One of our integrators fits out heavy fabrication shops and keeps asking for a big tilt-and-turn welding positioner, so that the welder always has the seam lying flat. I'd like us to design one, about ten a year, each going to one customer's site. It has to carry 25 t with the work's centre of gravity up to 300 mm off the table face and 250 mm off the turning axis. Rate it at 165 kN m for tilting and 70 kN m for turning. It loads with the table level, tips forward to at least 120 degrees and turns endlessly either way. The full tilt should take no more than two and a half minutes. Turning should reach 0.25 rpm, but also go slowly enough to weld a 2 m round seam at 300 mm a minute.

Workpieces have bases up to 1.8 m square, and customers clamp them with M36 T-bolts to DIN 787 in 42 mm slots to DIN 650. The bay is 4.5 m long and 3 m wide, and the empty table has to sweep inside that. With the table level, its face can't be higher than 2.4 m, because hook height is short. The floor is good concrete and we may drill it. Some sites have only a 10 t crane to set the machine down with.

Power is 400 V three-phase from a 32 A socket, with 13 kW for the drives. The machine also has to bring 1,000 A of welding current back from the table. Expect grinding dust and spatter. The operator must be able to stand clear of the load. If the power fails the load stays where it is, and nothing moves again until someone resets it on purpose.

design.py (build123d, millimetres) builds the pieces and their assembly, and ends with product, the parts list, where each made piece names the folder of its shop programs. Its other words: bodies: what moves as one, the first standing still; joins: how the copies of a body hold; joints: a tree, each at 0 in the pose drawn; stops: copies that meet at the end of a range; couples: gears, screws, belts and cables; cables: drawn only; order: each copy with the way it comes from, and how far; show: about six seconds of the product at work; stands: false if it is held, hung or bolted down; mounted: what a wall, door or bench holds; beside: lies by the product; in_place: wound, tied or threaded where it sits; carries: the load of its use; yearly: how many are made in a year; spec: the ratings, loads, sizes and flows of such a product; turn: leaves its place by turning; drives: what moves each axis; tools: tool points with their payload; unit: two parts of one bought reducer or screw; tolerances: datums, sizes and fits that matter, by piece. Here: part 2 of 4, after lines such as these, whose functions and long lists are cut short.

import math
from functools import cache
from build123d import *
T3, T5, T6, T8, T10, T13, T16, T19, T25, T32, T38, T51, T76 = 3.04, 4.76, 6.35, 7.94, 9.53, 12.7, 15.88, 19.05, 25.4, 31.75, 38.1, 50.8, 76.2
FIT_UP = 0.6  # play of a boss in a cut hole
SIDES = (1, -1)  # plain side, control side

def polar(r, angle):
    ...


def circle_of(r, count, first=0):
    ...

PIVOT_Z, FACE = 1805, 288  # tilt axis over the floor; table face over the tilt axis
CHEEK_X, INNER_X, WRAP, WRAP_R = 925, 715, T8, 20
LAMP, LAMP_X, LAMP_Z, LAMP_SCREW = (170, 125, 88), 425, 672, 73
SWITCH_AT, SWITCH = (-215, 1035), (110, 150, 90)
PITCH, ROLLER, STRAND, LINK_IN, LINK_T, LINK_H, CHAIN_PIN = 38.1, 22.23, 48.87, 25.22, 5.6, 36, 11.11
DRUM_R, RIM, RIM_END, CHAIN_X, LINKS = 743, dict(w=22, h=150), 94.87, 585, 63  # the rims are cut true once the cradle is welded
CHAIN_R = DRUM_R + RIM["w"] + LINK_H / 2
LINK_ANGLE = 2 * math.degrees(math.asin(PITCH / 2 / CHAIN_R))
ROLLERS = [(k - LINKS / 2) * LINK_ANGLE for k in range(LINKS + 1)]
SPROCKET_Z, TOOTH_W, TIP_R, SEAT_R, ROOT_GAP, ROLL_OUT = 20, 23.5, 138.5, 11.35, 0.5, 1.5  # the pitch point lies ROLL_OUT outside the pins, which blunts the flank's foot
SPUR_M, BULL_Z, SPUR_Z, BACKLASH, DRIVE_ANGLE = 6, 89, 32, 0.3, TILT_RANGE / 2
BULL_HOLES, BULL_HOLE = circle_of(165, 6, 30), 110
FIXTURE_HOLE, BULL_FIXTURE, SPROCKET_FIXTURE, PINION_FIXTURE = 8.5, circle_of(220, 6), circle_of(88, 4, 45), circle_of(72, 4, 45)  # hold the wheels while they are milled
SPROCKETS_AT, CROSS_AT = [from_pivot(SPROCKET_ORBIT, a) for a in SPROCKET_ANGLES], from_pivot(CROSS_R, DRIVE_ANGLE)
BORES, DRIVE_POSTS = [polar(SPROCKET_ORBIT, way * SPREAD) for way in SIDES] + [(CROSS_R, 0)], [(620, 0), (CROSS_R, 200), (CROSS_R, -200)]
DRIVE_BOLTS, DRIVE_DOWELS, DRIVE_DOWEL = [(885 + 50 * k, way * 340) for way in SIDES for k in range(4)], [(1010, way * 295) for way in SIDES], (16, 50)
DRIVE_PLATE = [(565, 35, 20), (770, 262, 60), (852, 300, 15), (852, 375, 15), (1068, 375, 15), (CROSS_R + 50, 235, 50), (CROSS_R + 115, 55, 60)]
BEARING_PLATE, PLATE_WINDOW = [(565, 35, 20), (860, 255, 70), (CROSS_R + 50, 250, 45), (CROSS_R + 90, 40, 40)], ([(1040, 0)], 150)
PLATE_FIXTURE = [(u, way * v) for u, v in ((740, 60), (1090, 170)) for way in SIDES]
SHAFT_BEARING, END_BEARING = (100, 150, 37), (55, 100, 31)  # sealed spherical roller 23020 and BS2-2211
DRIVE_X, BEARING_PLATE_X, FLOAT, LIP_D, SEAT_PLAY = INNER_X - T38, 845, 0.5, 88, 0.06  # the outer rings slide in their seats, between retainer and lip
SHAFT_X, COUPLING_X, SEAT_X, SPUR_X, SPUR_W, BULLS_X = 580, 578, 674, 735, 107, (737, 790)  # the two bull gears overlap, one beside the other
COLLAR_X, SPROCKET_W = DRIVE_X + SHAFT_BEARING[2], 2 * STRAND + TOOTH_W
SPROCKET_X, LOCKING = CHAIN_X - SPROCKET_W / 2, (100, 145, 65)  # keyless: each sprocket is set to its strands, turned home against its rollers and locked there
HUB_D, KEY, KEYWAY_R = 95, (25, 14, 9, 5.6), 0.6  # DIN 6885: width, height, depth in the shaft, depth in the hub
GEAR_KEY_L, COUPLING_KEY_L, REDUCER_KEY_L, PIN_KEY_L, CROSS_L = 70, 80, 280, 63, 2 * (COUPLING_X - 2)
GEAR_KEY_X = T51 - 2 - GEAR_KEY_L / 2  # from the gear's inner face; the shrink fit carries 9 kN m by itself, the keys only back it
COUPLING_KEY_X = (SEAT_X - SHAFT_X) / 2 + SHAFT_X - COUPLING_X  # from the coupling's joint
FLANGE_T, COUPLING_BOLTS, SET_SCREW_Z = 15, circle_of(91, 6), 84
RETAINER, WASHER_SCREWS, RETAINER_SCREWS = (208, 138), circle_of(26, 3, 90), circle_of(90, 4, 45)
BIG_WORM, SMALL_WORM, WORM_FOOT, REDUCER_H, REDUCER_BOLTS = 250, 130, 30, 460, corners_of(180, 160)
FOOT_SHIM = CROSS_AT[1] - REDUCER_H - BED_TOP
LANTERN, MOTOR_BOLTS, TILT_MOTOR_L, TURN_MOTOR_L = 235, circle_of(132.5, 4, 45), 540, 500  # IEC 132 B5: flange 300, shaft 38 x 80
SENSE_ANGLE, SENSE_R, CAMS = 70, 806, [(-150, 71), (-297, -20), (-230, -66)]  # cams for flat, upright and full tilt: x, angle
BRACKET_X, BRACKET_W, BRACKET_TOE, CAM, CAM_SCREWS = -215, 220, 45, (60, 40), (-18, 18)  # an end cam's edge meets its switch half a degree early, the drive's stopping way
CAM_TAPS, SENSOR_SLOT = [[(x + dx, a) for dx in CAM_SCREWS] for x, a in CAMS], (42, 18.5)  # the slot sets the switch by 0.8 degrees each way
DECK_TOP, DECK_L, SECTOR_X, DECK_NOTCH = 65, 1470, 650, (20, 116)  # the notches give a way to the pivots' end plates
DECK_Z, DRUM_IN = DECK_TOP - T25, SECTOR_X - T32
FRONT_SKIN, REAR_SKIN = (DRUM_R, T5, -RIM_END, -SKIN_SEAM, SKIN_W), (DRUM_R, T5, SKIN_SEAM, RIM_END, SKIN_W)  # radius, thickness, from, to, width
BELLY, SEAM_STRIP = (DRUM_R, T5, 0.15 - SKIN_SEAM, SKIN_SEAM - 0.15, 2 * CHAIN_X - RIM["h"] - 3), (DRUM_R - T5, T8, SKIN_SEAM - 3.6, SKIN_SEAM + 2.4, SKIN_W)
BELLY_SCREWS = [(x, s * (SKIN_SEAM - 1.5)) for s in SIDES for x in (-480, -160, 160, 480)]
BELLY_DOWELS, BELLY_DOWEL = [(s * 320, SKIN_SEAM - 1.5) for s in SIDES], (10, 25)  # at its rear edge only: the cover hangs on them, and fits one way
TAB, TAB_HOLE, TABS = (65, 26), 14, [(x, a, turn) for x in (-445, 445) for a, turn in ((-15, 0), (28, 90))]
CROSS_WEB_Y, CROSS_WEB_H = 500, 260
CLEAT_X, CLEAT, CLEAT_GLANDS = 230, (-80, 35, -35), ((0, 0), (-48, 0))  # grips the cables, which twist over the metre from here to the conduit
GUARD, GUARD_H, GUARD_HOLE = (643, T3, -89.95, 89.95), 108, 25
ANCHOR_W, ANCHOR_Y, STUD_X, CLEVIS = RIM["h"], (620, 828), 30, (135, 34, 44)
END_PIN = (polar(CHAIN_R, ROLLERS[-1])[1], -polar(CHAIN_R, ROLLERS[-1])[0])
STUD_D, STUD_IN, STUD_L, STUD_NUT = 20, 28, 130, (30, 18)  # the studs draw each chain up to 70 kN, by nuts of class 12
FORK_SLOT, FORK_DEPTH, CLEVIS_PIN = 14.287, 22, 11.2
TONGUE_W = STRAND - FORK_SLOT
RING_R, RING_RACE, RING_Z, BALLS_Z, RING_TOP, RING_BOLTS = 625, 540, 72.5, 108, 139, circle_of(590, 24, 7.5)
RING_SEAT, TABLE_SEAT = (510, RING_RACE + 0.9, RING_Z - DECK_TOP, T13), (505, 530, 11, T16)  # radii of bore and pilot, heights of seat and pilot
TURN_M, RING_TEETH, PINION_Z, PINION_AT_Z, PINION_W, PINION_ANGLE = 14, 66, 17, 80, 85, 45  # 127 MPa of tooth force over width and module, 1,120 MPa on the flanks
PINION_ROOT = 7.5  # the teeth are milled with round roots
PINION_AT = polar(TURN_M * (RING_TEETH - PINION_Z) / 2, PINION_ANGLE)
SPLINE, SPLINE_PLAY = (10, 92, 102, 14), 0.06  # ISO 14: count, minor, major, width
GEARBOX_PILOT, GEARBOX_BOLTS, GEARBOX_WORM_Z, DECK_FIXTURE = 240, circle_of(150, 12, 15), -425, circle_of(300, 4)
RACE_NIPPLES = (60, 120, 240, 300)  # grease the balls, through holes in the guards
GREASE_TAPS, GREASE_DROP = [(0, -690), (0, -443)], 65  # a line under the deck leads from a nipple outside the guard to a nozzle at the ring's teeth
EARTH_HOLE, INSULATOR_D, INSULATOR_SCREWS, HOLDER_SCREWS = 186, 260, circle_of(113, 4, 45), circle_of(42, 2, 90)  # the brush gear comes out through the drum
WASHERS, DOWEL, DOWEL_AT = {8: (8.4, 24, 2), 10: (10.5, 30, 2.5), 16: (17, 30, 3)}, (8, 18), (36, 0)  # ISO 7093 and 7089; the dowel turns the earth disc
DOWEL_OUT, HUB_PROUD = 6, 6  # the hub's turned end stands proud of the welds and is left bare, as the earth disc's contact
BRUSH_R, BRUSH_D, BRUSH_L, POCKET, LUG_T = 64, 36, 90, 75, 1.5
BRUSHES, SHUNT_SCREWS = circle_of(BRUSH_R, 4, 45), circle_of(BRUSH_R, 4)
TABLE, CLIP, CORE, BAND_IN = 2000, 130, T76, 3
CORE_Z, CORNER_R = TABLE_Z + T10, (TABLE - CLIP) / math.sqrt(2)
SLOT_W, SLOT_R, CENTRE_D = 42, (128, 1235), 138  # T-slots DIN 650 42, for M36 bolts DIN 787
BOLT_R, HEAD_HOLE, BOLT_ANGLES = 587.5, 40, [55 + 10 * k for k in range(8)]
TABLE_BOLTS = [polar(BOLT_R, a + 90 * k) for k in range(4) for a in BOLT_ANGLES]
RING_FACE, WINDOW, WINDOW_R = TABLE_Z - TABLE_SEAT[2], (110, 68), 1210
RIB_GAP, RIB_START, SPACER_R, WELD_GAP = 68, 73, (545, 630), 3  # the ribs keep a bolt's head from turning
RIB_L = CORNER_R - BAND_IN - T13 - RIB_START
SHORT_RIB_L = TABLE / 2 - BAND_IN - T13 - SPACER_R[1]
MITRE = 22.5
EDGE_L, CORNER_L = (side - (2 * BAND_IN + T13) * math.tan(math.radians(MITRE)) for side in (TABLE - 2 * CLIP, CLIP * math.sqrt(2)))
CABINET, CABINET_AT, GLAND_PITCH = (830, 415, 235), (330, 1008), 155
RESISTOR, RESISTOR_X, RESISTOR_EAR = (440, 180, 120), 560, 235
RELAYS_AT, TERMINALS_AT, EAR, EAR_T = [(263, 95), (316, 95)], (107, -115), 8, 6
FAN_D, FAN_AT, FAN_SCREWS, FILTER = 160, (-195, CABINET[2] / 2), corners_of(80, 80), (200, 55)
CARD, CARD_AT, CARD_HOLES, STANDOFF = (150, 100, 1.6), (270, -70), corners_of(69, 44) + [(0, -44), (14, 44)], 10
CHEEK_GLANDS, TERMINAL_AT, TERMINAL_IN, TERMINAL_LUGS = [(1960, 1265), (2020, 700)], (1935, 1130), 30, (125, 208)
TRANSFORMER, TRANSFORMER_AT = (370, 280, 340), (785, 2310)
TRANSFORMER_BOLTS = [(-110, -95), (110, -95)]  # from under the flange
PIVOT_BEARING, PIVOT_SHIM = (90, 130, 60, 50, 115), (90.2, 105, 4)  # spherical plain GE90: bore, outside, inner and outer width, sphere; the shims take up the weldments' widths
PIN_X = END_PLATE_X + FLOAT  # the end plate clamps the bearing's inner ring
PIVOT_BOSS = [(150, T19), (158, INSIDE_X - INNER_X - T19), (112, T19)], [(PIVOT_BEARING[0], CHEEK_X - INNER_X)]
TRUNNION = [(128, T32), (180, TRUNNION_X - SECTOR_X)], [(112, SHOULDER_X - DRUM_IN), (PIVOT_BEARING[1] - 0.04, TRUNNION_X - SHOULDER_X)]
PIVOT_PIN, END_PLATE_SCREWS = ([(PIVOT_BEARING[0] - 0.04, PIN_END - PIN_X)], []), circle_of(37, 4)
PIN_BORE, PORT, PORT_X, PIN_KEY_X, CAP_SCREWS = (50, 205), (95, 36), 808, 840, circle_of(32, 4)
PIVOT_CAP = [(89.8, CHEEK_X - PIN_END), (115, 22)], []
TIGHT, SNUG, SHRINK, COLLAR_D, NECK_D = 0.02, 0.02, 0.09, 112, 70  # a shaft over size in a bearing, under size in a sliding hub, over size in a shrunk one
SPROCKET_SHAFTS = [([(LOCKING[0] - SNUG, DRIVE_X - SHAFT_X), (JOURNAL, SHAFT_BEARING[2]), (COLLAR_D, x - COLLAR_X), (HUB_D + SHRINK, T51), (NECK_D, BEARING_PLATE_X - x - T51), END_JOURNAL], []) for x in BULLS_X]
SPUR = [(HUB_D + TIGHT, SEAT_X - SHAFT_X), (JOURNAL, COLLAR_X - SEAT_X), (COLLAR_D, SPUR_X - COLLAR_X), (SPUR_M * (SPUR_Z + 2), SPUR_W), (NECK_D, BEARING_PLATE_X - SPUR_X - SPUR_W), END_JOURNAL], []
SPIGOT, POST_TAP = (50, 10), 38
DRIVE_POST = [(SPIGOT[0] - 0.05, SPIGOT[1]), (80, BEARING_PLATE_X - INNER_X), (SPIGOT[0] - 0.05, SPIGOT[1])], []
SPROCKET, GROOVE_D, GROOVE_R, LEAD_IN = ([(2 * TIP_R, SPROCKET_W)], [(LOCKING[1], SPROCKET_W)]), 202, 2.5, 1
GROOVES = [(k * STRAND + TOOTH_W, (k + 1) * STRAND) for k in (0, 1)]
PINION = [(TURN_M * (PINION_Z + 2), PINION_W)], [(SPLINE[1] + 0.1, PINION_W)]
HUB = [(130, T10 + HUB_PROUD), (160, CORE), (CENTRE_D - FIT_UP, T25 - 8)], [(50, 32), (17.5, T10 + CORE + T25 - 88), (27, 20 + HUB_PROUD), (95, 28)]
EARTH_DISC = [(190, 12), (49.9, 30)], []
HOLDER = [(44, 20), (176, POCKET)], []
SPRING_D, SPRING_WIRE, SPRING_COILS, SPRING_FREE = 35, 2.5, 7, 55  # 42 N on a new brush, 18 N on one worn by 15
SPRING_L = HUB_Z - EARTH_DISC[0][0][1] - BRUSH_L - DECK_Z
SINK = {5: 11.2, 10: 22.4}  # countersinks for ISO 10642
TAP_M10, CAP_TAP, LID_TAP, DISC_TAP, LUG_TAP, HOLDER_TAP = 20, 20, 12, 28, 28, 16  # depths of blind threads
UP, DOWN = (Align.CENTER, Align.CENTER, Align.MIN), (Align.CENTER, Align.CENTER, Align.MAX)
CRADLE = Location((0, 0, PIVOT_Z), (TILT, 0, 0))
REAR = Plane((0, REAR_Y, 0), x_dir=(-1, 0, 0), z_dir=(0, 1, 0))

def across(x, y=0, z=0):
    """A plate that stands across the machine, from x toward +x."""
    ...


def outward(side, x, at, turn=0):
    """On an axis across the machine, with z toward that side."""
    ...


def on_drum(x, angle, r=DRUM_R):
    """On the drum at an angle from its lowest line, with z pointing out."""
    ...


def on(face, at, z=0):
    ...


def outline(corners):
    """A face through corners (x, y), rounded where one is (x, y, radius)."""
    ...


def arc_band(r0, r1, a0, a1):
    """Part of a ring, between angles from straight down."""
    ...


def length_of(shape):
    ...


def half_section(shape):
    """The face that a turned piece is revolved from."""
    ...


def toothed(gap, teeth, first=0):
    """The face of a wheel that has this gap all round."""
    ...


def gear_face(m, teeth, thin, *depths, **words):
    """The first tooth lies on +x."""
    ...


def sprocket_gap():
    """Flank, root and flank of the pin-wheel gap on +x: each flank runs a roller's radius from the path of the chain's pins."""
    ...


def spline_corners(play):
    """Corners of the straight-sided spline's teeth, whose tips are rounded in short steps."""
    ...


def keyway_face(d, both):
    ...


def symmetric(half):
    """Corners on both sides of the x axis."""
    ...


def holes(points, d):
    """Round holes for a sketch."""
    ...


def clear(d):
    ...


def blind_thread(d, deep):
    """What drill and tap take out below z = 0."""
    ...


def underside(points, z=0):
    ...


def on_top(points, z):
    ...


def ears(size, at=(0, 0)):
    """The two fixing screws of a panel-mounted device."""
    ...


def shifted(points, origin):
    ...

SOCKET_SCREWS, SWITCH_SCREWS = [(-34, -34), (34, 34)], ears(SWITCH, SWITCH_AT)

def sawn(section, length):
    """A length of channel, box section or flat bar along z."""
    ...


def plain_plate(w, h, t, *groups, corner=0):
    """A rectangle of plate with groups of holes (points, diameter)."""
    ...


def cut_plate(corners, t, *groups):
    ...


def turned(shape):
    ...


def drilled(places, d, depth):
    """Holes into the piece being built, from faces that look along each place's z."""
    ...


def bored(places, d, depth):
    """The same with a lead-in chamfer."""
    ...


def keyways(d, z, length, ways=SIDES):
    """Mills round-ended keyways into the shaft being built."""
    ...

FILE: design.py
# ---------------------------------------------------------------- pivots
def port(x0):
    """The window that leads the cables out of a pivot, toward +x."""
    return Plane((0, 0, PORT_X - x0), x_dir=(0, 0, 1), z_dir=(1, 0, 0))


@cache
def make_pivot_boss():
    with BuildPart() as boss:
        revolve(half_section(PIVOT_BOSS), Axis.Z)
        with BuildSketch(port(INNER_X)):
            SlotOverall(*PORT)
        extrude(amount=PIVOT_BOSS[0][0][0], mode=Mode.SUBTRACT)
        extrude(Rot(0, 0, 180) * keyway_face(PIVOT_BEARING[0], False), length_of(PIVOT_BOSS), mode=Mode.SUBTRACT)  # keeps the pin's window in line with this one
    return boss.part


@cache
def make_pivot_pin():
    d, deep = PIN_BORE
    with BuildPart() as pin:
        revolve(half_section(PIVOT_PIN), Axis.Z)
        Cylinder(d / 2, deep, align=UP, mode=Mode.SUBTRACT)
        with BuildSketch(port(PIN_X)):
            SlotOverall(*PORT)
        extrude(amount=PIVOT_PIN[0][0][0], mode=Mode.SUBTRACT)
        keyways(PIVOT_BEARING[0], PIN_KEY_X - PIN_X, PIN_KEY_L, [-1])
        with Locations(*on_top(CAP_SCREWS, length_of(PIVOT_PIN))):
            add(blind_thread(10, CAP_TAP), mode=Mode.SUBTRACT)
        with Locations(*underside(END_PLATE_SCREWS)):
            add(blind_thread(8, CAP_TAP), mode=Mode.SUBTRACT)
    return pin.part


@cache
def make_end_plate():
    with BuildPart() as plate:
        with BuildSketch():
            Circle(PIVOT_SHIM[1] / 2)
            add(holes([(0, 0)], PIN_BORE[0]) + holes(END_PLATE_SCREWS, clear(8)), mode=Mode.SUBTRACT)
        extrude(amount=T10)
    return plate.part


@cache
def make_pivot_cap():
    with BuildPart() as cap:
        revolve(half_section(PIVOT_CAP), Axis.Z)
        drilled(on_top(CAP_SCREWS, length_of(PIVOT_CAP)), clear(10), length_of(PIVOT_CAP))
    return cap.part


@cache
def make_trunnion():
    return turned(TRUNNION)


# ---------------------------------------------------------------- tilt drive
RETAINER_TAPS = [(u + du, v + dv) for u, v in BORES for du, dv in RETAINER_SCREWS]
SHAFT_SEAT, END_SEAT, SPIGOT_SEAT = (SHAFT_BEARING[1] + SEAT_PLAY, T38), (END_BEARING[1] + SEAT_PLAY, END_BEARING[2] + FLOAT), (SPIGOT[0], SPIGOT[1] + FLOAT)


def gear_plate(half, *groups):
    """Either plate of the tilt drive; the posts stand on its top face."""
    with BuildPart() as plate:
        add(cut_plate(symmetric(half), T38, (DRIVE_POSTS, clear(24)), (PLATE_FIXTURE, FIXTURE_HOLE), *groups))
        bored(on_top(DRIVE_POSTS, T38), *SPIGOT_SEAT)
    return plate.part


@cache
def make_drive_plate():
    with BuildPart() as plate:
        add(gear_plate(DRIVE_PLATE, (DRIVE_BOLTS, clear(20)), (DRIVE_DOWELS, DRIVE_DOWEL[0])))
        bored(on_top(BORES, T38), *SHAFT_SEAT)
        with Locations(*underside(RETAINER_TAPS)):
            add(blind_thread(10, TAP_M10), mode=Mode.SUBTRACT)
    return plate.part


@cache
def make_bearing_plate():
    with BuildPart() as plate:
        add(gear_plate(BEARING_PLATE, (BORES, LIP_D), PLATE_WINDOW))
        bored(on_top(BORES, T38), *END_SEAT)
    return plate.part


POST_ENDS = [*underside([(0, 0)]), Pos(0, 0, length_of(DRIVE_POST))]


@cache
def make_drive_post():
    with BuildPart() as post:
        revolve(half_section(DRIVE_POST), Axis.Z)
        with Locations(*POST_ENDS):
            add(blind_thread(24, POST_TAP), mode=Mode.SUBTRACT)
    return post.part


@cache
def make_bearing_retainer():
    with BuildPart() as retainer:
        with BuildSketch():
            Circle(RETAINER[0] / 2)
            Circle(RETAINER[1] / 2, mode=Mode.SUBTRACT)
            add(holes(RETAINER_SCREWS, clear(10)), mode=Mode.SUBTRACT)
        extrude(amount=T8)
    return retainer.part


GEAR_KEYWAYS = [(x + GEAR_KEY_X - SHAFT_X, GEAR_KEY_L) for x in BULLS_X]  # middle and length


def sprocket_shaft(k):
    """The bull gear is shrunk on against the collar, which stands against the main bearing."""
    with BuildPart() as shaft:
        revolve(half_section(SPROCKET_SHAFTS[k]), Axis.Z)
        keyways(HUB_D, *GEAR_KEYWAYS[k])
    return shaft.part


@cache
def make_upper_shaft():
    return sprocket_shaft(0)


@cache
def make_lower_shaft():
    return sprocket_shaft(1)


CROSS_KEYS = [way * (COUPLING_X - COUPLING_KEY_X) for way in SIDES]


@cache
def make_cross_shaft():
    with BuildPart() as shaft:
        Cylinder((HUB_D - SNUG) / 2, CROSS_L)
        chamfer(shaft.edges().filter_by(GeomType.CIRCLE), LEAD_IN)
        for z in CROSS_KEYS:
            keyways(HUB_D, z, COUPLING_KEY_L)
        keyways(HUB_D, 0, REDUCER_KEY_L, [1])
    return shaft.part


@cache
def make_sprocket():
    """Three rows of teeth, one for each strand, their tips chamfered."""
    with BuildPart() as sprocket:
        revolve(half_section(SPROCKET), Axis.Z)
        for z0, z1 in GROOVES:
            section = [(TIP_R + LEAD_IN, z0 - 2 * LEAD_IN), (TIP_R + LEAD_IN, z1 + 2 * LEAD_IN), (TIP_R - LEAD_IN, z1), (GROOVE_D / 2, z1, GROOVE_R), (GROOVE_D / 2, z0, GROOVE_R), (TIP_R - LEAD_IN, z0)]
            revolve(Plane.XZ * outline(section), Axis.Z, mode=Mode.SUBTRACT)
        with BuildSketch():
            Circle(2 * TIP_R)
            add(toothed(sprocket_gap(), SPROCKET_Z), mode=Mode.SUBTRACT)
        extrude(amount=SPROCKET_W, mode=Mode.SUBTRACT)
        drilled(on_top(SPROCKET_FIXTURE, SPROCKET_W), FIXTURE_HOLE, SPROCKET_W)
    return sprocket.part


@cache
def make_bull_gear():
    with BuildPart() as gear:
        with BuildSketch():
            add(gear_face(SPUR_M, BULL_Z, BACKLASH))
            add([keyway_face(HUB_D, True), *holes(BULL_HOLES, BULL_HOLE), *holes(BULL_FIXTURE, FIXTURE_HOLE)], mode=Mode.SUBTRACT)
        extrude(amount=T51)
        bored(underside([(0, 0)]), HUB_D, T51)
    return gear.part


def cut_teeth(m, teeth, z, width, fillet=0):
    """Takes the gaps out of the blank being built."""
    with BuildSketch(Plane.XY.offset(z), mode=Mode.PRIVATE) as gaps:
        Circle(m * teeth)
        add(gear_face(m, teeth, BACKLASH, tip=1.05, fillet=fillet), mode=Mode.SUBTRACT)
    extrude(gaps.sketch, width, mode=Mode.SUBTRACT)


SPUR_KEY_Z = COUPLING_X + COUPLING_KEY_X - SHAFT_X


@cache
def make_spur_pinion():
    """Its teeth are cut on its shaft."""
    with BuildPart() as pinion:
        revolve(half_section(SPUR), Axis.Z)
        cut_teeth(SPUR_M, SPUR_Z, SPUR_X - SHAFT_X, SPUR_W)
        keyways(HUB_D, SPUR_KEY_Z, COUPLING_KEY_L)
    return pinion.part


@cache
def make_shaft_washer():
    with BuildPart() as washer:
        Cylinder(62, T8, align=UP)
        with Locations(*on_top(WASHER_SCREWS, T8)):
            CounterSinkHole(clear(10) / 2, SINK[10] / 2, counter_sink_angle=90)
    return washer.part


# ---------------------------------------------------------------- cradle
GEARBOX_TAPS = shifted(GEARBOX_BOLTS, [-c for c in PINION_AT])


@cache
def make_deck():
    with BuildPart() as deck:
        add(plain_plate(2 * DRUM_IN, DECK_L, T25, ([(0, 0)], EARTH_HOLE), ([PINION_AT], GEARBOX_PILOT), (RING_BOLTS, clear(20)), (GEARBOX_TAPS, 16), (INSULATOR_SCREWS + GREASE_TAPS, 10), (DECK_FIXTURE, FIXTURE_HOLE)))
        with BuildSketch(), GridLocations(2 * DRUM_IN, 0, 2, 1):
            RectangleRounded(2 * DECK_NOTCH[0], DECK_NOTCH[1], 4)
        extrude(amount=T25, mode=Mode.SUBTRACT)
    return deck.part


def seat_fixture(seat):
    return circle_of(seat[0] + 12, 6)


def ring_seat(seat, bolts, d):
    """A ring of plate for one face of the slewing ring; seat and pilot are cut once its weldment is finished."""
    bore, pilot, high, t = seat
    with BuildPart() as ring:
        revolve(Plane.XZ * outline([(bore, 0), (RING_R, 0), (RING_R, high), (pilot, high), (pilot, t), (bore, t)]), Axis.Z)
        drilled(on_top(bolts, t), clear(d), t)
        drilled(on_top(seat_fixture(seat), t), FIXTURE_HOLE, t)
    return ring.part


@cache
def make_ring_seat():
    return ring_seat(RING_SEAT, RING_BOLTS, 20)


@cache
def make_sector():
    notch = TRUNNION[0][0][0] + FIT_UP
    with BuildPart() as sector:
        with BuildSketch():
            Circle(DRUM_R)
            with Locations((0, DECK_TOP)):
                Rectangle(2 * DRUM_R, DRUM_R, align=(Align.CENTER, Align.MIN), mode=Mode.SUBTRACT)
            with Locations((0, notch / 2)):
                SlotCenterToCenter(notch, notch, rotation=90, mode=Mode.SUBTRACT)
        extrude(amount=T32)
    return sector.part


@cache
def make_cross_web():
    return plain_plate(2 * DRUM_IN, CROSS_WEB_H, T25, ([(0, CROSS_WEB_H / 2 - GREASE_DROP)], 20))


@cache
def make_cable_cleat():
    left, right, low = CLEAT
    return cut_plate([(left, low, 10), (right, low, 10), (right, DECK_Z), (left, DECK_Z)], T8, *(([at], d) for at, d in zip(CLEAT_GLANDS, (32, 25))))


@cache
def make_rim():
    with BuildPart() as rim:
        extrude(arc_band(DRUM_R, DRUM_R + RIM["w"], -RIM_END, RIM_END), RIM["h"], dir=(0, 0, 1))
    return rim.part


def rolled(r, t, a0, a1, width, *groups):
    """Sheet rolled about x to the outside radius r, with groups of holes ((x, angle), diameter)."""
    with BuildPart() as sheet:
        extrude(Plane.YZ * arc_band(r - t, r, a0, a1), width / 2, both=True)
        for places, d in groups:
            drilled([on_drum(x, a, r) for x, a in places], d, t + 1)
    return sheet.part


@cache
def make_front_skin():
    return rolled(*FRONT_SKIN, (CAM_TAPS[2], 5))


@cache
def make_rear_skin():
    return rolled(*REAR_SKIN, (CAM_TAPS[0], 5))


@cache
def make_belly_cover():
    return rolled(*BELLY, (BELLY_SCREWS, clear(8)), (BELLY_DOWELS, BELLY_DOWEL[0] + 2), (CAM_TAPS[1], 5))


@cache
def make_seam_strip():
    return rolled(*SEAM_STRIP, ([p for p in BELLY_SCREWS if p[1] > 0], 8), (BELLY_DOWELS, BELLY_DOWEL[0]))

@cache
def make_cover_tab():
    return cut_plate([(-TAB[0] / 2, 0), (TAB[0] / 2, 0), (TAB[0] / 2, TAB[1], 4), (-TAB[0] / 2, TAB[1], 4)], T6, ([(0, TAB[1] / 2)], TAB_HOLE))  # for a lifting hook


@cache
def make_limit_cam():
    with BuildPart() as cam:
        Box(*CAM, T25, align=UP)
        with Locations(*((x, 0, T25) for x in CAM_SCREWS)):
            CounterSinkHole(clear(5) / 2, SINK[5] / 2, counter_sink_angle=90)
    return cam.part


def radial_places(r, angles, z):
    return [Plane((*polar(r, a), z), z_dir=(*polar(1, a), 0)) for a in angles]


GUARD_HOLES, RACE_TAPS = radial_places(GUARD[0], RACE_NIPPLES[2:], BALLS_Z - DECK_TOP), radial_places(RING_R, RACE_NIPPLES, BALLS_Z)


@cache
def make_ring_guard():
    with BuildPart() as guard:
        extrude(arc_band(GUARD[0] - T3, GUARD[0], *GUARD[2:]), GUARD_H, dir=(0, 0, 1))
        drilled(GUARD_HOLES, GUARD_HOLE, T3 + 1)
    return guard.part


ANCHOR_HOLES = [(s * STUD_X, END_PIN[0]) for s in SIDES]


@cache
def make_anchor_plate():
    return cut_plate([(-ANCHOR_W / 2, ANCHOR_Y[0]), (ANCHOR_W / 2, ANCHOR_Y[0]), (ANCHOR_W / 2, ANCHOR_Y[1], 6), (-ANCHOR_W / 2, ANCHOR_Y[1], 6)], T38, (ANCHOR_HOLES, clear(STUD_D)))


CLEVIS_TOP = CLEVIS[2] - END_PIN[1]
CLEVIS_TAPS = [Pos(s * STUD_X, 0, CLEVIS_TOP) for s in SIDES]


@cache
def make_chain_clevis():
    """Three tongues take the place of the chain's last inner link; the pin lies on x."""
    w, t, _ = CLEVIS
    with BuildPart() as clevis:
        with Locations((0, 0, -t / 2)):
            Box(w, t, CLEVIS_TOP + t / 2, align=UP)
        with Locations(*((s * STRAND / 2, 0, FORK_DEPTH) for s in SIDES)):
            Box(FORK_SLOT, t, 2 * FORK_DEPTH, align=DOWN, mode=Mode.SUBTRACT)
        with Locations(*((s * (STRAND + TONGUE_W / 2 + 5), 0, FORK_DEPTH) for s in SIDES)):
            Box(10, t, 2 * FORK_DEPTH, align=DOWN, mode=Mode.SUBTRACT)
        Cylinder(CLEVIS_PIN / 2, w, rotation=(0, 90, 0), mode=Mode.SUBTRACT)
        with Locations(*CLEVIS_TAPS):
            add(blind_thread(STUD_D, STUD_IN + 4), mode=Mode.SUBTRACT)
    return clevis.part


@cache
def make_turn_pinion():
    with BuildPart() as pinion:
        revolve(half_section(PINION), Axis.Z)
        cut_teeth(TURN_M, PINION_Z, 0, PINION_W, PINION_ROOT)
        extrude(outline(spline_corners(SPLINE_PLAY)), PINION_W, mode=Mode.SUBTRACT)
        drilled([Pos(*p, PINION_W) for p in PINION_FIXTURE], FIXTURE_HOLE, PINION_W)
    return pinion.part


@cache
def make_insulator():
    with BuildPart() as plate:
        with BuildSketch():
            Circle(INSULATOR_D / 2)
            add(holes([(0, 0)], HOLDER[0][0][0] + 0.5) + holes(INSULATOR_SCREWS, clear(10)) + holes(HOLDER_SCREWS, clear(8)), mode=Mode.SUBTRACT)
        extrude(amount=T13)
    return plate.part


@cache
def make_brush_holder():
    with BuildPart() as holder:
        revolve(half_section(HOLDER), Axis.Z)
        drilled([Pos(*p, length_of(HOLDER)) for p in BRUSHES], BRUSH_D, POCKET)
        with Locations(*underside([(0, 0)])):
            add(blind_thread(16, LUG_TAP), mode=Mode.SUBTRACT)
        with Locations(*underside(HOLDER_SCREWS, HOLDER[0][0][1]), *(Pos(*p, length_of(HOLDER)) for p in SHUNT_SCREWS)):
            add(blind_thread(8, HOLDER_TAP), mode=Mode.SUBTRACT)
    return holder.part


@cache
def make_brush_spring():
    with BuildPart() as spring:
        Cylinder(SPRING_D / 2, SPRING_L, align=UP)
        Cylinder(SPRING_D / 2 - SPRING_WIRE, SPRING_L, align=UP, mode=Mode.SUBTRACT)
    return spring.part


# ---------------------------------------------------------------- table
@cache
def make_table_quarter():
    # the face is wider than the laser's table: four plates meet in the slots
    corner = CORNER_R / math.sqrt(2)
    with BuildPart() as quarter:
        with BuildSketch():
            add(outline([(0, 0), (corner, corner), (TABLE / 2 - CLIP, TABLE / 2), (CLIP - TABLE / 2, TABLE / 2), (-corner, corner)]))
            for a in (45, 135):
                with Locations(polar(sum(SLOT_R) / 2, a)):
                    SlotCenterToCenter(SLOT_R[1] - SLOT_R[0], SLOT_W, rotation=a, mode=Mode.SUBTRACT)
            add(holes([(0, 0)], CENTRE_D) + holes(TABLE_BOLTS[:8], HEAD_HOLE), mode=Mode.SUBTRACT)
        extrude(amount=T25)
    return quarter.part


@cache
def make_table_back():
    # the back is four plates and four strips, welded to each other and to the ribs through the gaps between them
    with BuildPart() as back:
        with BuildSketch():
            add(outline([(0, 0), (TABLE / 2, TABLE / 2), (-TABLE / 2, TABLE / 2)]))
            for a in (45, 135):
                Rectangle(2 * TABLE, RIB_GAP + T16 + WELD_GAP, rotation=a, mode=Mode.SUBTRACT)
            add(outline([(0, 0), (TABLE / 2, TABLE / 2 - CLIP), (TABLE / 2 - CLIP, TABLE / 2), (CLIP - TABLE / 2, TABLE / 2), (-TABLE / 2, TABLE / 2 - CLIP)]), mode=Mode.INTERSECT)
            add(holes(TABLE_BOLTS[:8], clear(24)) + holes([(0, 0)], HUB[0][0][0] + 2 * WELD_GAP), mode=Mode.SUBTRACT)
        extrude(amount=T10)
    return back.part


@cache
def make_back_strip():
    half = (RIB_GAP + T16 - WELD_GAP) / 2
    with BuildPart() as strip:
        with BuildSketch():
            add(outline([(0, 0), (half, -half), (CORNER_R, -half), (CORNER_R, half), (half, half)]))
            Circle((HUB[0][0][0] + FIT_UP) / 2, mode=Mode.SUBTRACT)
            with Locations((WINDOW_R, 0)):
                RectangleRounded(*WINDOW, 5, mode=Mode.SUBTRACT)  # way in for the clamping bolts' heads
        extrude(amount=T10)
    return strip.part


RIB, EDGE = dict(w=CORE, h=T16), dict(w=CORE, h=T13)


@cache
def make_slot_rib():
    return sawn(RIB, RIB_L)


@cache
def make_short_rib():
    return sawn(RIB, SHORT_RIB_L)


def mitred(length):
    """Flat bar along z that meets its neighbours round the table's edge."""
    run = T13 / 2 * math.tan(math.radians(MITRE))
    with BuildPart() as bar:
        extrude(Plane.YZ * outline([(-T13 / 2, -run), (T13 / 2, run), (T13 / 2, length - run), (-T13 / 2, length + run)]), CORE / 2, both=True)
    return bar.part


@cache
def make_table_edge():
    return mitred(EDGE_L)


@cache
def make_table_corner():
    return mitred(CORNER_L)


@cache
def make_bolt_spacer():
    apex = (RIB_GAP / 2 + T16) * math.sqrt(2)
    with BuildPart() as spacer:
        with BuildSketch():
            Circle(SPACER_R[1])
            Circle(SPACER_R[0], mode=Mode.SUBTRACT)
            add(outline([(0, apex), (TABLE, TABLE + apex), (-TABLE, TABLE + apex)]), mode=Mode.INTERSECT)
            add(holes(TABLE_BOLTS[:8], clear(24)), mode=Mode.SUBTRACT)
        extrude(amount=CORE)
    return spacer.part


@cache
def make_table_seat():
    return ring_seat(TABLE_SEAT, TABLE_BOLTS, 24)


@cache
def make_table_hub():
    with BuildPart() as hub:
        revolve(half_section(HUB), Axis.Z)
        drilled(underside([DOWEL_AT]), DOWEL[0], DOWEL[1] - DOWEL_OUT + 1)
    return hub.part


@cache
def make_earth_disc():
    with BuildPart() as disc:
        revolve(half_section(EARTH_DISC), Axis.Z)
        with Locations((0, 0, length_of(EARTH_DISC))):
            add(blind_thread(16, DISC_TAP), mode=Mode.SUBTRACT)
        drilled([Pos(*DOWEL_AT, EARTH_DISC[0][0][1])], DOWEL[0], DOWEL_OUT + 1)
    return disc.part


# ---------------------------------------------------------------- bought parts
KEY_AF = {3: 2.5, 4: 3, 5: 4, 6: 5, 8: 6, 10: 8, 12: 10, 16: 14, 20: 17, 24: 19}


def hexagon(af, z0, z1, mode=Mode.ADD):
    """A hexagonal prism on the piece being built."""
    extrude(Pos(0, 0, z0) * outline(circle_of(af / math.sqrt(3), 6)), z1 - z0, mode=mode)


def rod(d, z0, z1, mode=Mode.ADD):
    with Locations((0, 0, z0)):
        Cylinder(d / 2, z1 - z0, align=UP, mode=mode)


@cache
def make_cap_screw(d, length):
    with BuildPart() as screw:
        rod({3: 5.5, 4: 7, 5: 8.5, 6: 10, 8: 13, 10: 16}.get(d, 1.5 * d), 0, d)
        rod(d, -length, 0)
        hexagon(KEY_AF[d], 0.45 * d, d, Mode.SUBTRACT)
    return screw.part


@cache
def make_button_screw(d, length):
    r, high = {3: (2.85, 1.65), 4: (3.8, 2.2), 8: (7, 4.4)}[d]
    with BuildPart() as screw:
        revolve(Plane.XZ * outline([(0, -length), (d / 2, -length), (d / 2, 0), (r, 0), (r, 0.15 * high), (0.78 * r, 0.7 * high), (0.42 * r, high), (0, high)]), Axis.Z)
        hexagon(5 * d / 8, 0.35 * high, high, Mode.SUBTRACT)
    return screw.part


@cache
def make_countersunk_screw(d, length):
    with BuildPart() as screw:
        revolve(Plane.XZ * outline([(0, -length), (d / 2, -length), (d / 2, -0.62 * d), (1.12 * d, 0), (0, 0)]), Axis.Z)
        hexagon(0.6 * d, -0.4 * d, 0, Mode.SUBTRACT)
    return screw.part


@cache
def make_hex_bolt(d, length):
    with BuildPart() as bolt:
        hexagon({10: 16}.get(d, 1.5 * d), 0, {10: 6.4}.get(d, 0.625 * d))
        rod(d, -length, 0)
    return bolt.part


@cache
def make_nut(d, af, high):
    with BuildPart() as nut:
        hexagon(af, 0, high)
        rod(d, 0, high, Mode.SUBTRACT)
    return nut.part


@cache
def make_washer(bore, d, t):
    with BuildPart() as washer:
        rod(d, 0, t)
        rod(bore, 0, t, Mode.SUBTRACT)
    return washer.part


@cache
def make_grease_nipple():
    with BuildPart() as nipple:
        rod(10, -5.5, 0)
        hexagon(11, 0, 3)
        revolve(Plane.XZ * outline([(0, 3), (2.5, 3), (2.5, 6), (3.25, 7.5), (2, 10.5), (0, 10.5)]), Axis.Z)
        rod(2, -5.5, 10.5, Mode.SUBTRACT)
    return nipple.part


@cache
def make_line_fitting(stem=0):
    """A fitting M10x1 for a grease line of 6, or a nozzle with a stem."""
    with BuildPart() as fitting:
        rod(10, -8, 0)
        hexagon(12, 0, 8 if stem else 20)
        if stem:
            rod(8, 8, stem)
        rod(4, -8, stem or 20, Mode.SUBTRACT)
    return fitting.part


@cache
def make_dowel(d, length):
    with BuildPart() as pin:
        rod(d, 0, length)
        chamfer(pin.edges().filter_by(GeomType.CIRCLE), d / 10)
    return pin.part


@cache
def make_circlip(groove, d, t, mouth):
    """Open toward +x."""
    with BuildPart() as clip:
        rod(d, 0, t)
        rod(groove, 0, t, Mode.SUBTRACT)
        Box(d, mouth, t, align=(Align.MIN, Align.CENTER, Align.MIN), mode=Mode.SUBTRACT)
    return clip.part


@cache
def make_foot_shim():
    with BuildPart() as shim:
        with BuildSketch():
            RectangleRounded(75, 75, 5)
            SlotCenterPoint((30, 0), (0, 0), clear(24), mode=Mode.SUBTRACT)
        extrude(amount=FOOT_SHIM)
    return shim.part


@cache
def make_stud(d, length):
    with BuildPart() as stud:
        rod(d, -length, 0)
    return stud.part


@cache
def make_set_screw(d, length):
    with BuildPart() as screw:
        rod(d, -length, 0)
        hexagon(d / 2, -0.6 * d, 0, Mode.SUBTRACT)
    return screw.part


@cache
def make_standoff():
    with BuildPart() as post:
        hexagon(5.5, 0, STANDOFF)
        rod(3, -6, 0)
        rod(3, STANDOFF - 7, STANDOFF, Mode.SUBTRACT)
    return post.part


@cache
def make_key(length):
    with BuildPart() as bar:
        with BuildSketch():
            SlotOverall(length, KEY[0])
        extrude(amount=KEY[1])
    return bar.part


@cache
def make_locking_assembly():
    """Drawn as it grips, a little into shaft and bore, its slit cones as one ring; the screws' heads stand below z = 0."""
    d, big, w = LOCKING
    with BuildPart() as cones:
        revolve(half_section(([(big + 2 * TIGHT, w)], [(d - SNUG - 2 * TIGHT, w)])), Axis.Z)
        with PolarLocations((d + big) / 4, 12):
            Cylinder(9, 12, align=DOWN)
        for p in circle_of((d + big) / 4, 12):
            extrude(Pos(*p, -12) * outline(circle_of(KEY_AF[12] / math.sqrt(3), 6)), 7, mode=Mode.SUBTRACT)
    return cones.part


COUPLING = [(210, FLANGE_T), (152, 57), (130, SEAT_X - COUPLING_X - FLANGE_T - 57)], [(HUB_D, SEAT_X - COUPLING_X)]
SET_SCREW_SEAT = Plane((0, HUB_D / 2 + 20, SET_SCREW_Z), z_dir=(0, 1, 0))


@cache
def make_coupling_half():
    """Crowned hub and toothed sleeve of a gear coupling, as one."""
    with BuildPart() as half:
        revolve(half_section(COUPLING), Axis.Z)
        extrude(keyway_face(HUB_D, True), length_of(COUPLING), mode=Mode.SUBTRACT)
        drilled(on_top(COUPLING_BOLTS, FLANGE_T), 12.2, FLANGE_T)
        drilled([SET_SCREW_SEAT], 12, 25)
    return half.part


@cache
def make_pivot_ring(outer):
    """A ring of the spherical plain bearing, about its middle."""
    d, big, inner_w, outer_w, sphere = PIVOT_BEARING
    w = outer_w if outer else inner_w
    with BuildPart() as ring:
        revolve(Pos(0, 0, -w / 2) * half_section(([(big, w)], [(d, w)])), Axis.Z)
        Sphere(sphere / 2 + 0.03 * outer, mode=Mode.SUBTRACT if outer else Mode.INTERSECT)
    return ring.part


@cache
def make_bearing_ring(size, outer):
    """A spherical roller bearing's outer ring, or its inner ring with both rows of rollers."""
    d, big, w = size
    r, s = d / 2, (big - d) / 2
    race = [(r + 0.72 * s, 0.1 * w), (r + 0.8 * s, 0.45 * w), (r + 0.8 * s, 0.55 * w), (r + 0.72 * s, 0.9 * w)]
    if outer:
        section = [(r + 0.72 * s, 0), (r + s - 1, 0), (r + s, 1), (r + s, w - 1), (r + s - 1, w), (r + 0.72 * s, w), *race[::-1]]
    else:
        rollers = [(q - 0.06, z) for q, z in race]
        section = [(r + 1, 0), (r + 0.28 * s, 0), (r + 0.28 * s, 0.12 * w), *rollers[:2], (r + 0.36 * s, 0.47 * w), (r + 0.36 * s, 0.53 * w), *rollers[2:], (r + 0.28 * s, 0.88 * w), (r + 0.28 * s, w), (r + 1, w), (r, w - 1), (r, 1)]
    with BuildPart() as ring:
        revolve(Plane.XZ * outline(section), Axis.Z)
    return ring.part


@cache
def make_chain():
    """Triplex roller chain as it lies on the rim, with an outer link and a pin at each end."""
    half, pins = PITCH / 2, [polar(CHAIN_R, a - 90) for a in ROLLERS[:6]]

    def plates(r, first):
        neck = polar(r, 62)
        arcs = [((half - neck[0], -neck[1]), (half + r, 0), (half - neck[0], neck[1])), ((half - neck[0], neck[1]), (0, 0.74 * r), (neck[0] - half, neck[1]))]
        plate = Face(Wire([Edge.make_three_point_arc(*((s * x, s * y) for x, y in arc)) for s in SIDES for arc in arcs]))
        return [Pos((a[0] + b[0]) / 2, (a[1] + b[1]) / 2) * Rot(0, 0, angle + LINK_ANGLE / 2) * plate for a, b, angle in zip(pins, pins[1:], ROLLERS)][first::2]

    outer_links, inner_links = plates(LINK_H / 2 - 1.5, 0), plates(LINK_H / 2, 1)
    inner, edge = LINK_IN / 2 + LINK_T, STRAND + LINK_IN / 2 + 2 * LINK_T
    layers = [(outer_links, z, t) for z, t in ((-edge, LINK_T), (inner - STRAND, STRAND - 2 * inner), (inner, STRAND - 2 * inner), (edge - LINK_T, LINK_T))]
    layers += [(holes(pins, CHAIN_PIN), z, 3) for z in (-edge - 3, edge)]
    for z in (-STRAND, 0, STRAND):
        layers += [(inner_links, z - inner, LINK_T), (inner_links, z + LINK_IN / 2, LINK_T), (holes(pins[1:-1], ROLLER), z - LINK_IN / 2, LINK_IN), (holes(pins[::5], CHAIN_PIN), z - inner, 2 * inner)]
    parts = [Solid.extrude(Pos(0, 0, z) * face, (0, 0, t)) for faces, z, t in layers for face in faces]
    repeats, faces = (LINKS - 3) // 2, []
    for face in parts[0].fuse(*parts[1:], glue=True).faces():  # five links, of which the middle pair repeats
        middle = face.center(CenterOf.BOUNDING_BOX)
        link = (math.degrees(math.atan2(middle.X, -middle.Y)) - ROLLERS[0]) / LINK_ANGLE
        faces += [face.moved(Rot(0, 0, 2 * k * LINK_ANGLE)) for k in ([0] if link < 1.65 else range(repeats) if link < 3.65 else [repeats - 1])]
    return Solid(Shell(faces))


@cache
def make_fixed_ring():
    """Outer ring of the four-point slewing ring, in the cradle's frame."""
    with BuildPart() as ring:
        rod(2 * RING_R, RING_Z, RING_TOP)
        rod(2 * RING_RACE + 2, RING_Z, RING_TOP, Mode.SUBTRACT)
        with Locations((0, 0, BALLS_Z)):
            Torus(RING_RACE, 15, mode=Mode.SUBTRACT)
        drilled(underside(RING_BOLTS, RING_Z), 20, 42)
        drilled(RACE_TAPS, 10, 10)
        drilled(RACE_TAPS, 6, RING_R - RING_RACE - 5)
    return ring.part


@cache
def make_turning_ring():
    """Flanged inner ring with its row of balls, inside teeth and a centring groove."""
    bore, pilot, high, t = TABLE_SEAT
    with BuildPart() as ring:
        rod(2 * RING_RACE - 2, PINION_AT_Z, RING_FACE)
        rod(2 * RING_R, RING_TOP + 2, RING_FACE)
        with Locations((0, 0, BALLS_Z)):
            Torus(RING_RACE, 14.95)
        floor = RING_FACE - (t - high) - 1
        revolve(Plane.XZ * outline([(bore - 5, floor), (pilot + 0.05, floor), (pilot + 0.05, RING_FACE), (bore - 5, RING_FACE)]), Axis.Z, mode=Mode.SUBTRACT)
        extrude(Pos(0, 0, PINION_AT_Z) * Rot(0, 0, PINION_ANGLE) * gear_face(TURN_M, RING_TEETH, -BACKLASH, 1.25, 0.8), RING_FACE - PINION_AT_Z, mode=Mode.SUBTRACT)
        drilled(on_top(TABLE_BOLTS, RING_FACE), 24, RING_FACE - RING_TOP - 2)
    return ring.part


def along_x(a, d, x0, x1, mode=Mode.ADD):
    """A round on the worm's axis, which passes a below the wheel's."""
    with Locations(Plane((x0, -a, 0), z_dir=(1, 0, 0))):
        Cylinder(d / 2, x1 - x0, align=UP, mode=mode)


def worm_case(a):
    """The case of a worm stage of centre distance a: wheel on z, worm along x."""
    with BuildPart(mode=Mode.PRIVATE) as case:
        Cylinder(a, 0.9 * a)
        Cylinder(0.5 * a, 1.16 * a)
        along_x(a, 0.76 * a, -1.1 * a, 1.1 * a)
        with PolarLocations(0.72 * a, 5, 0, 225):
            Box(0.5 * a, 0.06 * a, 1.04 * a)  # cooling ribs
        Cylinder(0.92 * a, 0.74 * a, mode=Mode.SUBTRACT)
        along_x(a, 0.56 * a, -0.75 * a, 0.75 * a, Mode.SUBTRACT)
        Cylinder(0.3 * a, 1.16 * a, mode=Mode.SUBTRACT)
        along_x(a, 0.26 * a, -a, 1.1 * a, Mode.SUBTRACT)
    return case.part


def worm_wheel(a):
    with BuildPart(mode=Mode.PRIVATE) as wheel:
        Cylinder(0.84 * a, 0.32 * a)
        Torus(a, 0.2 * a + 0.5, mode=Mode.SUBTRACT)
        Cylinder(0.3 * a - 0.05, 1.16 * a)
        Cylinder(0.38 * a, 0.74 * a - 0.4)
    return wheel.part


def worm(a):
    with BuildPart(mode=Mode.PRIVATE) as shaft:
        along_x(a, 0.26 * a - 0.1, 2 - a, 1.1 * a)
        along_x(a, 0.4 * a, 0.2 - 0.75 * a, 0.75 * a - 0.2)
    return shaft.part


MOTOR_SEAT = Plane((LANTERN, -SMALL_WORM, 0), x_dir=(0, -1, 0), z_dir=(-1, 0, 0)).location


def first_stage_case():
    """The size 130 stage with its lantern for an IEC 132 motor."""
    a = SMALL_WORM
    with BuildPart(mode=Mode.PRIVATE) as case:
        add(worm_case(a))
        along_x(a, 96, 1.1 * a, LANTERN)
        along_x(a, 300, LANTERN - 24, LANTERN)
        along_x(a, 72, 1.1 * a, LANTERN, Mode.SUBTRACT)
        along_x(a, 230, LANTERN - 5, LANTERN, Mode.SUBTRACT)
        drilled([on(MOTOR_SEAT, p, 24) for p in MOTOR_BOLTS], 12, 24)
    return case.part


@cache
def make_input_worm():
    a = SMALL_WORM
    with BuildPart() as shaft:
        add(worm(a))
        along_x(a, 0.26 * a - 0.1, a, 1.1 * a + 4)
        along_x(a, 64, 1.1 * a + 2, LANTERN - 8)
        along_x(a, 38, LANTERN - 82, LANTERN, Mode.SUBTRACT)
        with Locations(MOTOR_SEAT * Pos(11.2, 0, 0)):
            Box(22.4, 10, 82, align=UP, mode=Mode.SUBTRACT)
    return shaft.part


TILT_STAGE = Plane((1.1 * BIG_WORM + 0.58 * SMALL_WORM, -BIG_WORM, 0), x_dir=(0, 0, 1), z_dir=(1, 0, 0)).location
TURN_STAGE = Pos(0, 0, GEARBOX_WORM_Z) * Rot(0, 180, 0)


@cache
def make_tilt_reducer_case():
    base = -REDUCER_H
    with BuildPart() as case:
        with Locations((0, base, 0)):
            Box(460, WORM_FOOT, 400, align=(Align.CENTER, Align.MIN, Align.CENTER))
            Box(400, -base - 1.32 * BIG_WORM, 150, align=(Align.CENTER, Align.MIN, Align.CENTER))
        add([worm_case(BIG_WORM), TILT_STAGE * first_stage_case()])
        drilled([Plane((x, base + WORM_FOOT, z), z_dir=(0, 1, 0)) for x, z in REDUCER_BOLTS], clear(24), WORM_FOOT)
    return case.part


@cache
def make_tilt_reducer_wheel():
    with BuildPart() as wheel:
        add(worm_wheel(BIG_WORM))
        Cylinder(HUB_D / 2, 2 * BIG_WORM, mode=Mode.SUBTRACT)
        extrude(keyway_face(HUB_D, False), BIG_WORM, both=True, mode=Mode.SUBTRACT)
    return wheel.part


@cache
def make_tilt_reducer_shaft():
    """The main worm, with the first stage's wheel on its end."""
    with BuildPart() as shaft:
        add([worm(BIG_WORM), TILT_STAGE * Pos(0, 0, 0.3) * worm_wheel(SMALL_WORM).split(Plane.XY.offset(-0.58 * SMALL_WORM + 0.3)).moved(Pos(0, 0, -0.3))])
        along_x(BIG_WORM, 0.26 * BIG_WORM - 0.1, BIG_WORM, 1.2 * BIG_WORM)
    return shaft.part


@cache
def make_turn_gearbox_case():
    neck = GEARBOX_WORM_Z + 0.58 * SMALL_WORM
    with BuildPart() as case:
        rod(340, -25, 0)
        rod(GEARBOX_PILOT - 0.06, 0, 30)
        rod(250, neck, -25)
        rod(210, neck + 20, -110, Mode.SUBTRACT)
        rod(130, -110, 30, Mode.SUBTRACT)
        rod(0.6 * SMALL_WORM, neck, neck + 20, Mode.SUBTRACT)
        add(TURN_STAGE * first_stage_case())
        drilled([Pos(*p) for p in GEARBOX_BOLTS], clear(16), 25)
    return case.part


SPLINE_Z = PINION_AT_Z - DECK_Z


@cache
def make_turn_gearbox_output():
    """Splined shaft with its carrier and planets."""
    top = SPLINE_Z + PINION_W - 0.5
    with BuildPart() as shaft:
        rod(129.9, -111, SPLINE_Z)
        rod(200, -150, -110.2)
        with PolarLocations(65, 3), Locations((0, 0, -150)):
            Cylinder(39.5, 165, align=DOWN)
        rod(SPLINE[1], SPLINE_Z, top)
        extrude(Pos(0, 0, SPLINE_Z) * outline(spline_corners(0)), top - SPLINE_Z)
        drilled([Pos(*p, top) for p in WASHER_SCREWS], 10, 24)
    return shaft.part


@cache
def make_turn_gearbox_sun():
    with BuildPart() as sun:
        add(TURN_STAGE * worm_wheel(SMALL_WORM))
        rod(50, GEARBOX_WORM_Z, -152)
    return sun.part


@cache
def make_motor_stator(length):
    """Brake motor with its own fan: flange on z = 0, terminal box toward +x."""
    frame = length - 190
    with BuildPart() as motor:
        rod(300, -16, 0)
        rod(229.9, 0, 4)
        rod(205, -frame, -16)
        with Locations((0, 0, -40)), PolarLocations(108, 20, 0):
            Box(22, 4, frame - 50, align=DOWN)
        rod(236, -length, -frame)
        fillet(motor.edges().filter_by(GeomType.CIRCLE).sort_by(Axis.Z)[0], 25)
        with Locations((140, 0, -130)):
            Box(90, 120, 130)
        rod(130, 30 - frame, -45, Mode.SUBTRACT)
        rod(170, -frame - 45, -frame - 20, Mode.SUBTRACT)
        rod(40, -frame - 50, 4, Mode.SUBTRACT)
        with Locations((0, 0, -length)), PolarLocations(58, 12):
            Box(60, 8, 12, align=UP, mode=Mode.SUBTRACT)
        drilled([Pos(*p) for p in MOTOR_BOLTS], clear(12), 16)
        with Locations((0, 0, -16)), Locations(*MOTOR_BOLTS):
            Cylinder(17, frame - 16, align=DOWN, mode=Mode.SUBTRACT)
    return motor.part


@cache
def make_motor_rotor(length):
    """Shaft with its key, cage and brake disc."""
    frame = length - 190
    with BuildPart() as rotor:
        rod(38, 0, 80)
        rod(39.9, -frame - 48, 0)
        rod(129, 30.2 - frame, -45.2)
        rod(160, -frame - 44.7, -frame - 20.3)
        with Locations((11, 0, 10)):
            Box(22, 10, 68, align=UP)
    return rotor.part


@cache
def make_device(size):
    """A panel-mounted electrical device: two fixing ears, a row of terminals above and below, a front."""
    w, h, deep = size
    with BuildPart() as device:
        Box(min(w, 40), h + 4 * EAR, EAR_T, align=UP)
        Box(w, h, 0.7 * deep, align=UP)
        Box(w, 0.55 * h, deep, align=UP)
        with Locations((0, 0, 0.7 * deep)), GridLocations(13, 0.78 * h, int(w // 14), 2):
            Cylinder(3, 4, align=DOWN, mode=Mode.SUBTRACT)
        drilled([Pos(*p, EAR_T) for p in ears(size)], clear(5), EAR_T)
    return device.part


@cache
def make_filter(fan):
    """A filter's louvred case with its mat left out, on the wall z = 0; the fan in it blows toward -z. 130 m3/h through both mats take out 450 W at 10 K."""
    w, deep = FILTER
    with BuildPart() as case:
        Box(w, w, deep, align=UP)
        floor = 40 if fan else 14
        rod(FAN_D, 0, floor, Mode.SUBTRACT)
        with Locations((0, 0, floor)):
            Box(w - 8, w - 8, deep - floor - 4, align=UP, mode=Mode.SUBTRACT)
        if fan:
            with Locations((0, 0, deep)), GridLocations(0, 18, 1, 10):
                Box(w - 20, 12, 8, mode=Mode.SUBTRACT)
            rod(60, 6, 40)
            with Locations((0, 0, 34)), PolarLocations(55, 4, 45):
                Box(56, 5, 4, align=UP)
            with Locations((0, 0, 19)), PolarLocations(52, 5):
                Box(48, 30, 2, rotation=(40, 0, 0))
        else:
            with Locations((0, 0, floor + 1)):  # a hood: it opens at the sides only
                Box(w, w - 20, deep - floor - 6, align=UP, mode=Mode.SUBTRACT)
                Box(w - 20, w, deep - floor - 6, align=UP, mode=Mode.SUBTRACT)
        drilled(underside(FAN_SCREWS), 4, 12)
    return case.part


@cache
def make_main_switch():
    w, h, deep = SWITCH
    with BuildPart() as switch:
        Box(w, h, deep, align=UP)
        chamfer(switch.edges().group_by(Axis.Z)[-1].filter_by(Axis.X), 18)
        fillet(switch.edges().filter_by(Axis.Z), 6)
        Box(30, h + 4 * EAR, EAR_T, align=UP)
        with Locations((0, -8, deep)):
            Box(64, 50, 6, mode=Mode.SUBTRACT)
            with GridLocations(28, 0, 2, 1):
                Box(20, 30, 10)
        with Locations(*((0, way * (h / 2 - 12), deep - 16) for way in SIDES)):  # the lid's two sunk screws
            Cylinder(5.5, 16, align=UP, mode=Mode.SUBTRACT)
            Cylinder(4, 3, align=UP)
        with Locations(*(Plane((u, -h / 2, 40), z_dir=(0, -1, 0)) for u in (-32, 32))):
            Cylinder(15, 26, align=UP)
        drilled([Pos(*p, EAR_T) for p in ears(SWITCH)], clear(5), EAR_T)
    return switch.part


@cache
def make_button(kind):
    """22 mm panel device, the panel's face on z = 0."""
    with BuildPart() as button:
        rod(22, -45, 0)
        rod(30, 0, 8)
        rod(26 if kind == "stop" else 22, 2, 18 if kind != "selector" else 12)
        if kind == "stop":
            rod(40, 18, 32)
        if kind == "selector":
            with Locations((0, 0, 12)):
                Box(7, 26, 14, align=UP)
        else:
            fillet(button.edges().sort_by(Axis.Z)[-1], 6)
    return button.part


@cache
def make_door_lock():
    with BuildPart() as lock:
        rod(30, 0, 8)
        chamfer(lock.edges().sort_by(Axis.Z)[-1], 3)
        rod(12, -14, 0)
        hexagon(8, 2, 8, Mode.SUBTRACT)
    return lock.part


@cache
def make_gland(d=25):
    with BuildPart() as gland:
        rod(d, -8, 0)
        hexagon(d + 4, 0, 6)
        rod(d + 2, 6, 28)
        rod({25: 17, 32: 25.5}[d], -8, 28, Mode.SUBTRACT)
    return gland.part


@cache
def make_earth_terminal():
    with BuildPart() as terminal:
        hexagon(55, 0, 14)
        rod(36, -T19 - 6, 0)
        rod(28, -T19 - TERMINAL_IN, 44)
        drilled(underside([(0, 0)], -T19 - TERMINAL_IN), 16, LUG_TAP)
        with Locations((0, 0, 44)):
            Box(70, 40, 14, align=UP)
    return terminal.part


@cache
def make_tube_lug(size):
    """Its barrel points along +x."""
    hole, w, t, d, start, end = size
    with BuildPart() as lug:
        with BuildSketch():
            SlotCenterPoint((start / 2, 0), (0, 0), w)
            Circle(hole / 2, mode=Mode.SUBTRACT)
        extrude(amount=t)
        with Locations(Plane((start, 0, d / 2 + 0.5), z_dir=(1, 0, 0))):
            Cylinder(d / 2, end - start, align=UP)
    return lug.part


@cache
def make_ring_lug():
    """Its barrel points along +x."""
    with BuildPart() as lug:
        with BuildSketch():
            SlotCenterPoint((8, 0), (0, 0), 16)
            Circle(4.2, mode=Mode.SUBTRACT)
        extrude(amount=LUG_T)
        with Locations((18, 0, 0)):
            Box(12, 8, 7, align=UP)
    return lug.part


@cache
def make_cable_bush():
    with BuildPart() as bush:
        rod(PIN_BORE[0], 0, 15)
        rod(PIN_BORE[0] + 10, -4, 0)
        rod(PIN_BORE[0] - 6, -4, 15, Mode.SUBTRACT)
    return bush.part


@cache
def make_braking_resistor():
    """Two wire-wound tubes in a slotted cage."""
    w, h, deep = RESISTOR
    with BuildPart() as resistor:
        Box(w, h, deep, align=UP)
        with Locations((0, 0, 3)):
            Box(w - 4, h - 4, deep - 5, align=UP, mode=Mode.SUBTRACT)
        with Locations((0, 0, deep / 2)):
            with GridLocations(20, 0, 20, 1):
                Box(10, h, deep - 30, mode=Mode.SUBTRACT)
            with GridLocations(0, h / 2, 1, 2):
                Cylinder(25, w - 2, rotation=(0, 90, 0))
        Box(2 * RESISTOR_EAR + 24, 40, 4, align=UP)
        drilled([Pos(s * RESISTOR_EAR, 0, 4) for s in SIDES], clear(8), 4)
    return resistor.part


@cache
def make_brush():
    with BuildPart() as brush:
        rod(BRUSH_D - 0.2, 0, BRUSH_L)
    return brush.part


@cache
def make_limit_switch():
    """Inductive, M18: its upper nut bears on z = 0."""
    with BuildPart() as switch:
        rod(18, DRUM_R + T25 + 4 - SENSE_R - T6, 25)
        hexagon(24, 0, 4)
        rod(12, 25, 36)
    return switch.part


@cache
def make_front_lamp():
    w, h, deep = LAMP
    with BuildPart() as lamp:
        Box(w, h, deep, align=UP)
        fillet(lamp.edges().filter_by(Axis.Z), 26)
        fillet(lamp.edges().group_by(Axis.Z)[-1], 14)
        for s in SIDES:
            with BuildSketch(Plane.XY.offset(20)), Locations((s * (LAMP_SCREW + 12), 0)):
                SlotCenterToCenter(24, 16)
            extrude(amount=deep, mode=Mode.SUBTRACT)
        drilled([Pos(s * LAMP_SCREW, 0, 20) for s in SIDES], clear(6), 20)
    return lamp.part


@cache
def make_pedal_socket():
    with BuildPart() as socket:
        with BuildSketch():
            RectangleRounded(86, 86, 12)
            add(holes(SOCKET_SCREWS, clear(5)), mode=Mode.SUBTRACT)
        extrude(amount=EAR_T)
        rod(38, -25, 0)
        rod(68, EAR_T, 36)
        rod(76, 30, 46)
        rod(52, 46, 52)
        with Locations((0, 0, 30)), PolarLocations(40, 6, 15):
            Box(10, 12, 16, align=UP)
    return socket.part

@cache
def make_transformer():
    """Three limbs in a ventilated case with a lifting eye."""
    w, d, h = TRANSFORMER
    with BuildPart() as transformer:
        for t, mode in ((0, Mode.ADD), (2, Mode.SUBTRACT)):
            extrude(Plane.YZ * outline([(t - d / 2, 4 * t), (d / 2 - t, 4 * t), (d / 2 - t, h - t, 22 - t), (t - d / 2, h - t)]), w / 2 - t, both=True, mode=mode)
        with Locations((0, 0, 8)):
            Box(310, 70, 250, align=UP)
        with Locations(*TRANSFORMER_BOLTS):
            Cylinder(18, 24, align=UP)
            Cylinder(8, 24, align=UP, mode=Mode.SUBTRACT)
        with Locations((0, 0, 60)), GridLocations(112, 0, 3, 1):
            Cylinder(52, 150, align=UP)
        for way, z in ((1, h - 58), (-1, 58)):  # slanted vents, high at the rear and low at the front
            with BuildSketch(Plane.XZ.offset(-way * d / 2)), Locations((0, z)), GridLocations(24, 0, 14, 1):
                SlotOverall(80, 11, rotation=125)
            extrude(amount=4 * way, mode=Mode.SUBTRACT)
        with Locations((-90, -d / 2 + 50, h + 20)):
            Torus(20, 6, rotation=(90, 0, 0))
        with Locations(*(Plane((-w / 2, y, 40), z_dir=(-1, 0, 0)) for y in (-105, -60))):
            Cylinder(15, 24, align=UP)
    return transformer.part


@cache
def make_plug():
    """IEC 60309, 32 A, five pins; its cable enters at z = 0."""
    with BuildPart() as plug:
        revolve(Plane.XZ * outline([(0, 0), (18, 0), (22, 30), (36, 55), (36, 115), (44, 115), (44, 128), (31.5, 128), (31.5, 175), (28, 175), (28, 132), (0, 132)]), Axis.Z)
        with Locations((0, 0, 132)), PolarLocations(15, 5):
            Cylinder(3, 38, align=UP)
    return plug.part


@cache
def make_pendant():
    # stop, tilt up and down, turn left and right, and the speed knob
    with BuildPart() as pendant:
        Box(80, 320, 64, align=UP)
        fillet(pendant.edges().filter_by(Axis.Y), 10)
        with Locations((0, -22, 64)), GridLocations(0, 46, 1, 5):
            Cylinder(14, 8, align=UP)
        with Locations((0, 125, 64)):
            Cylinder(20, 22, align=UP)
    return pendant.part


# ---------------------------------------------------------------- places
FLIP = Rot(0, 180, 0)
PIVOT = (0, PIVOT_Z)
QUARTERS = [CRADLE * Rot(0, 0, 90 * k) for k in range(4)]
ENDS = [(s, e) for s in SIDES for e in SIDES]  # side, then rear or front end of the chain
REDUCER = across(0, *CROSS_AT)
TILT_MOTOR = REDUCER * TILT_STAGE * MOTOR_SEAT
GEARBOX = CRADLE * Pos(*PINION_AT, DECK_Z)
TURN_MOTOR = GEARBOX * TURN_STAGE * MOTOR_SEAT
PINION_PLACE = GEARBOX * Rot(0, 0, PINION_ANGLE)
CROSS = outward(1, 0, CROSS_AT)
CABINET_PLACE = on(REAR, CABINET_AT, -WRAP - CABINET[2])
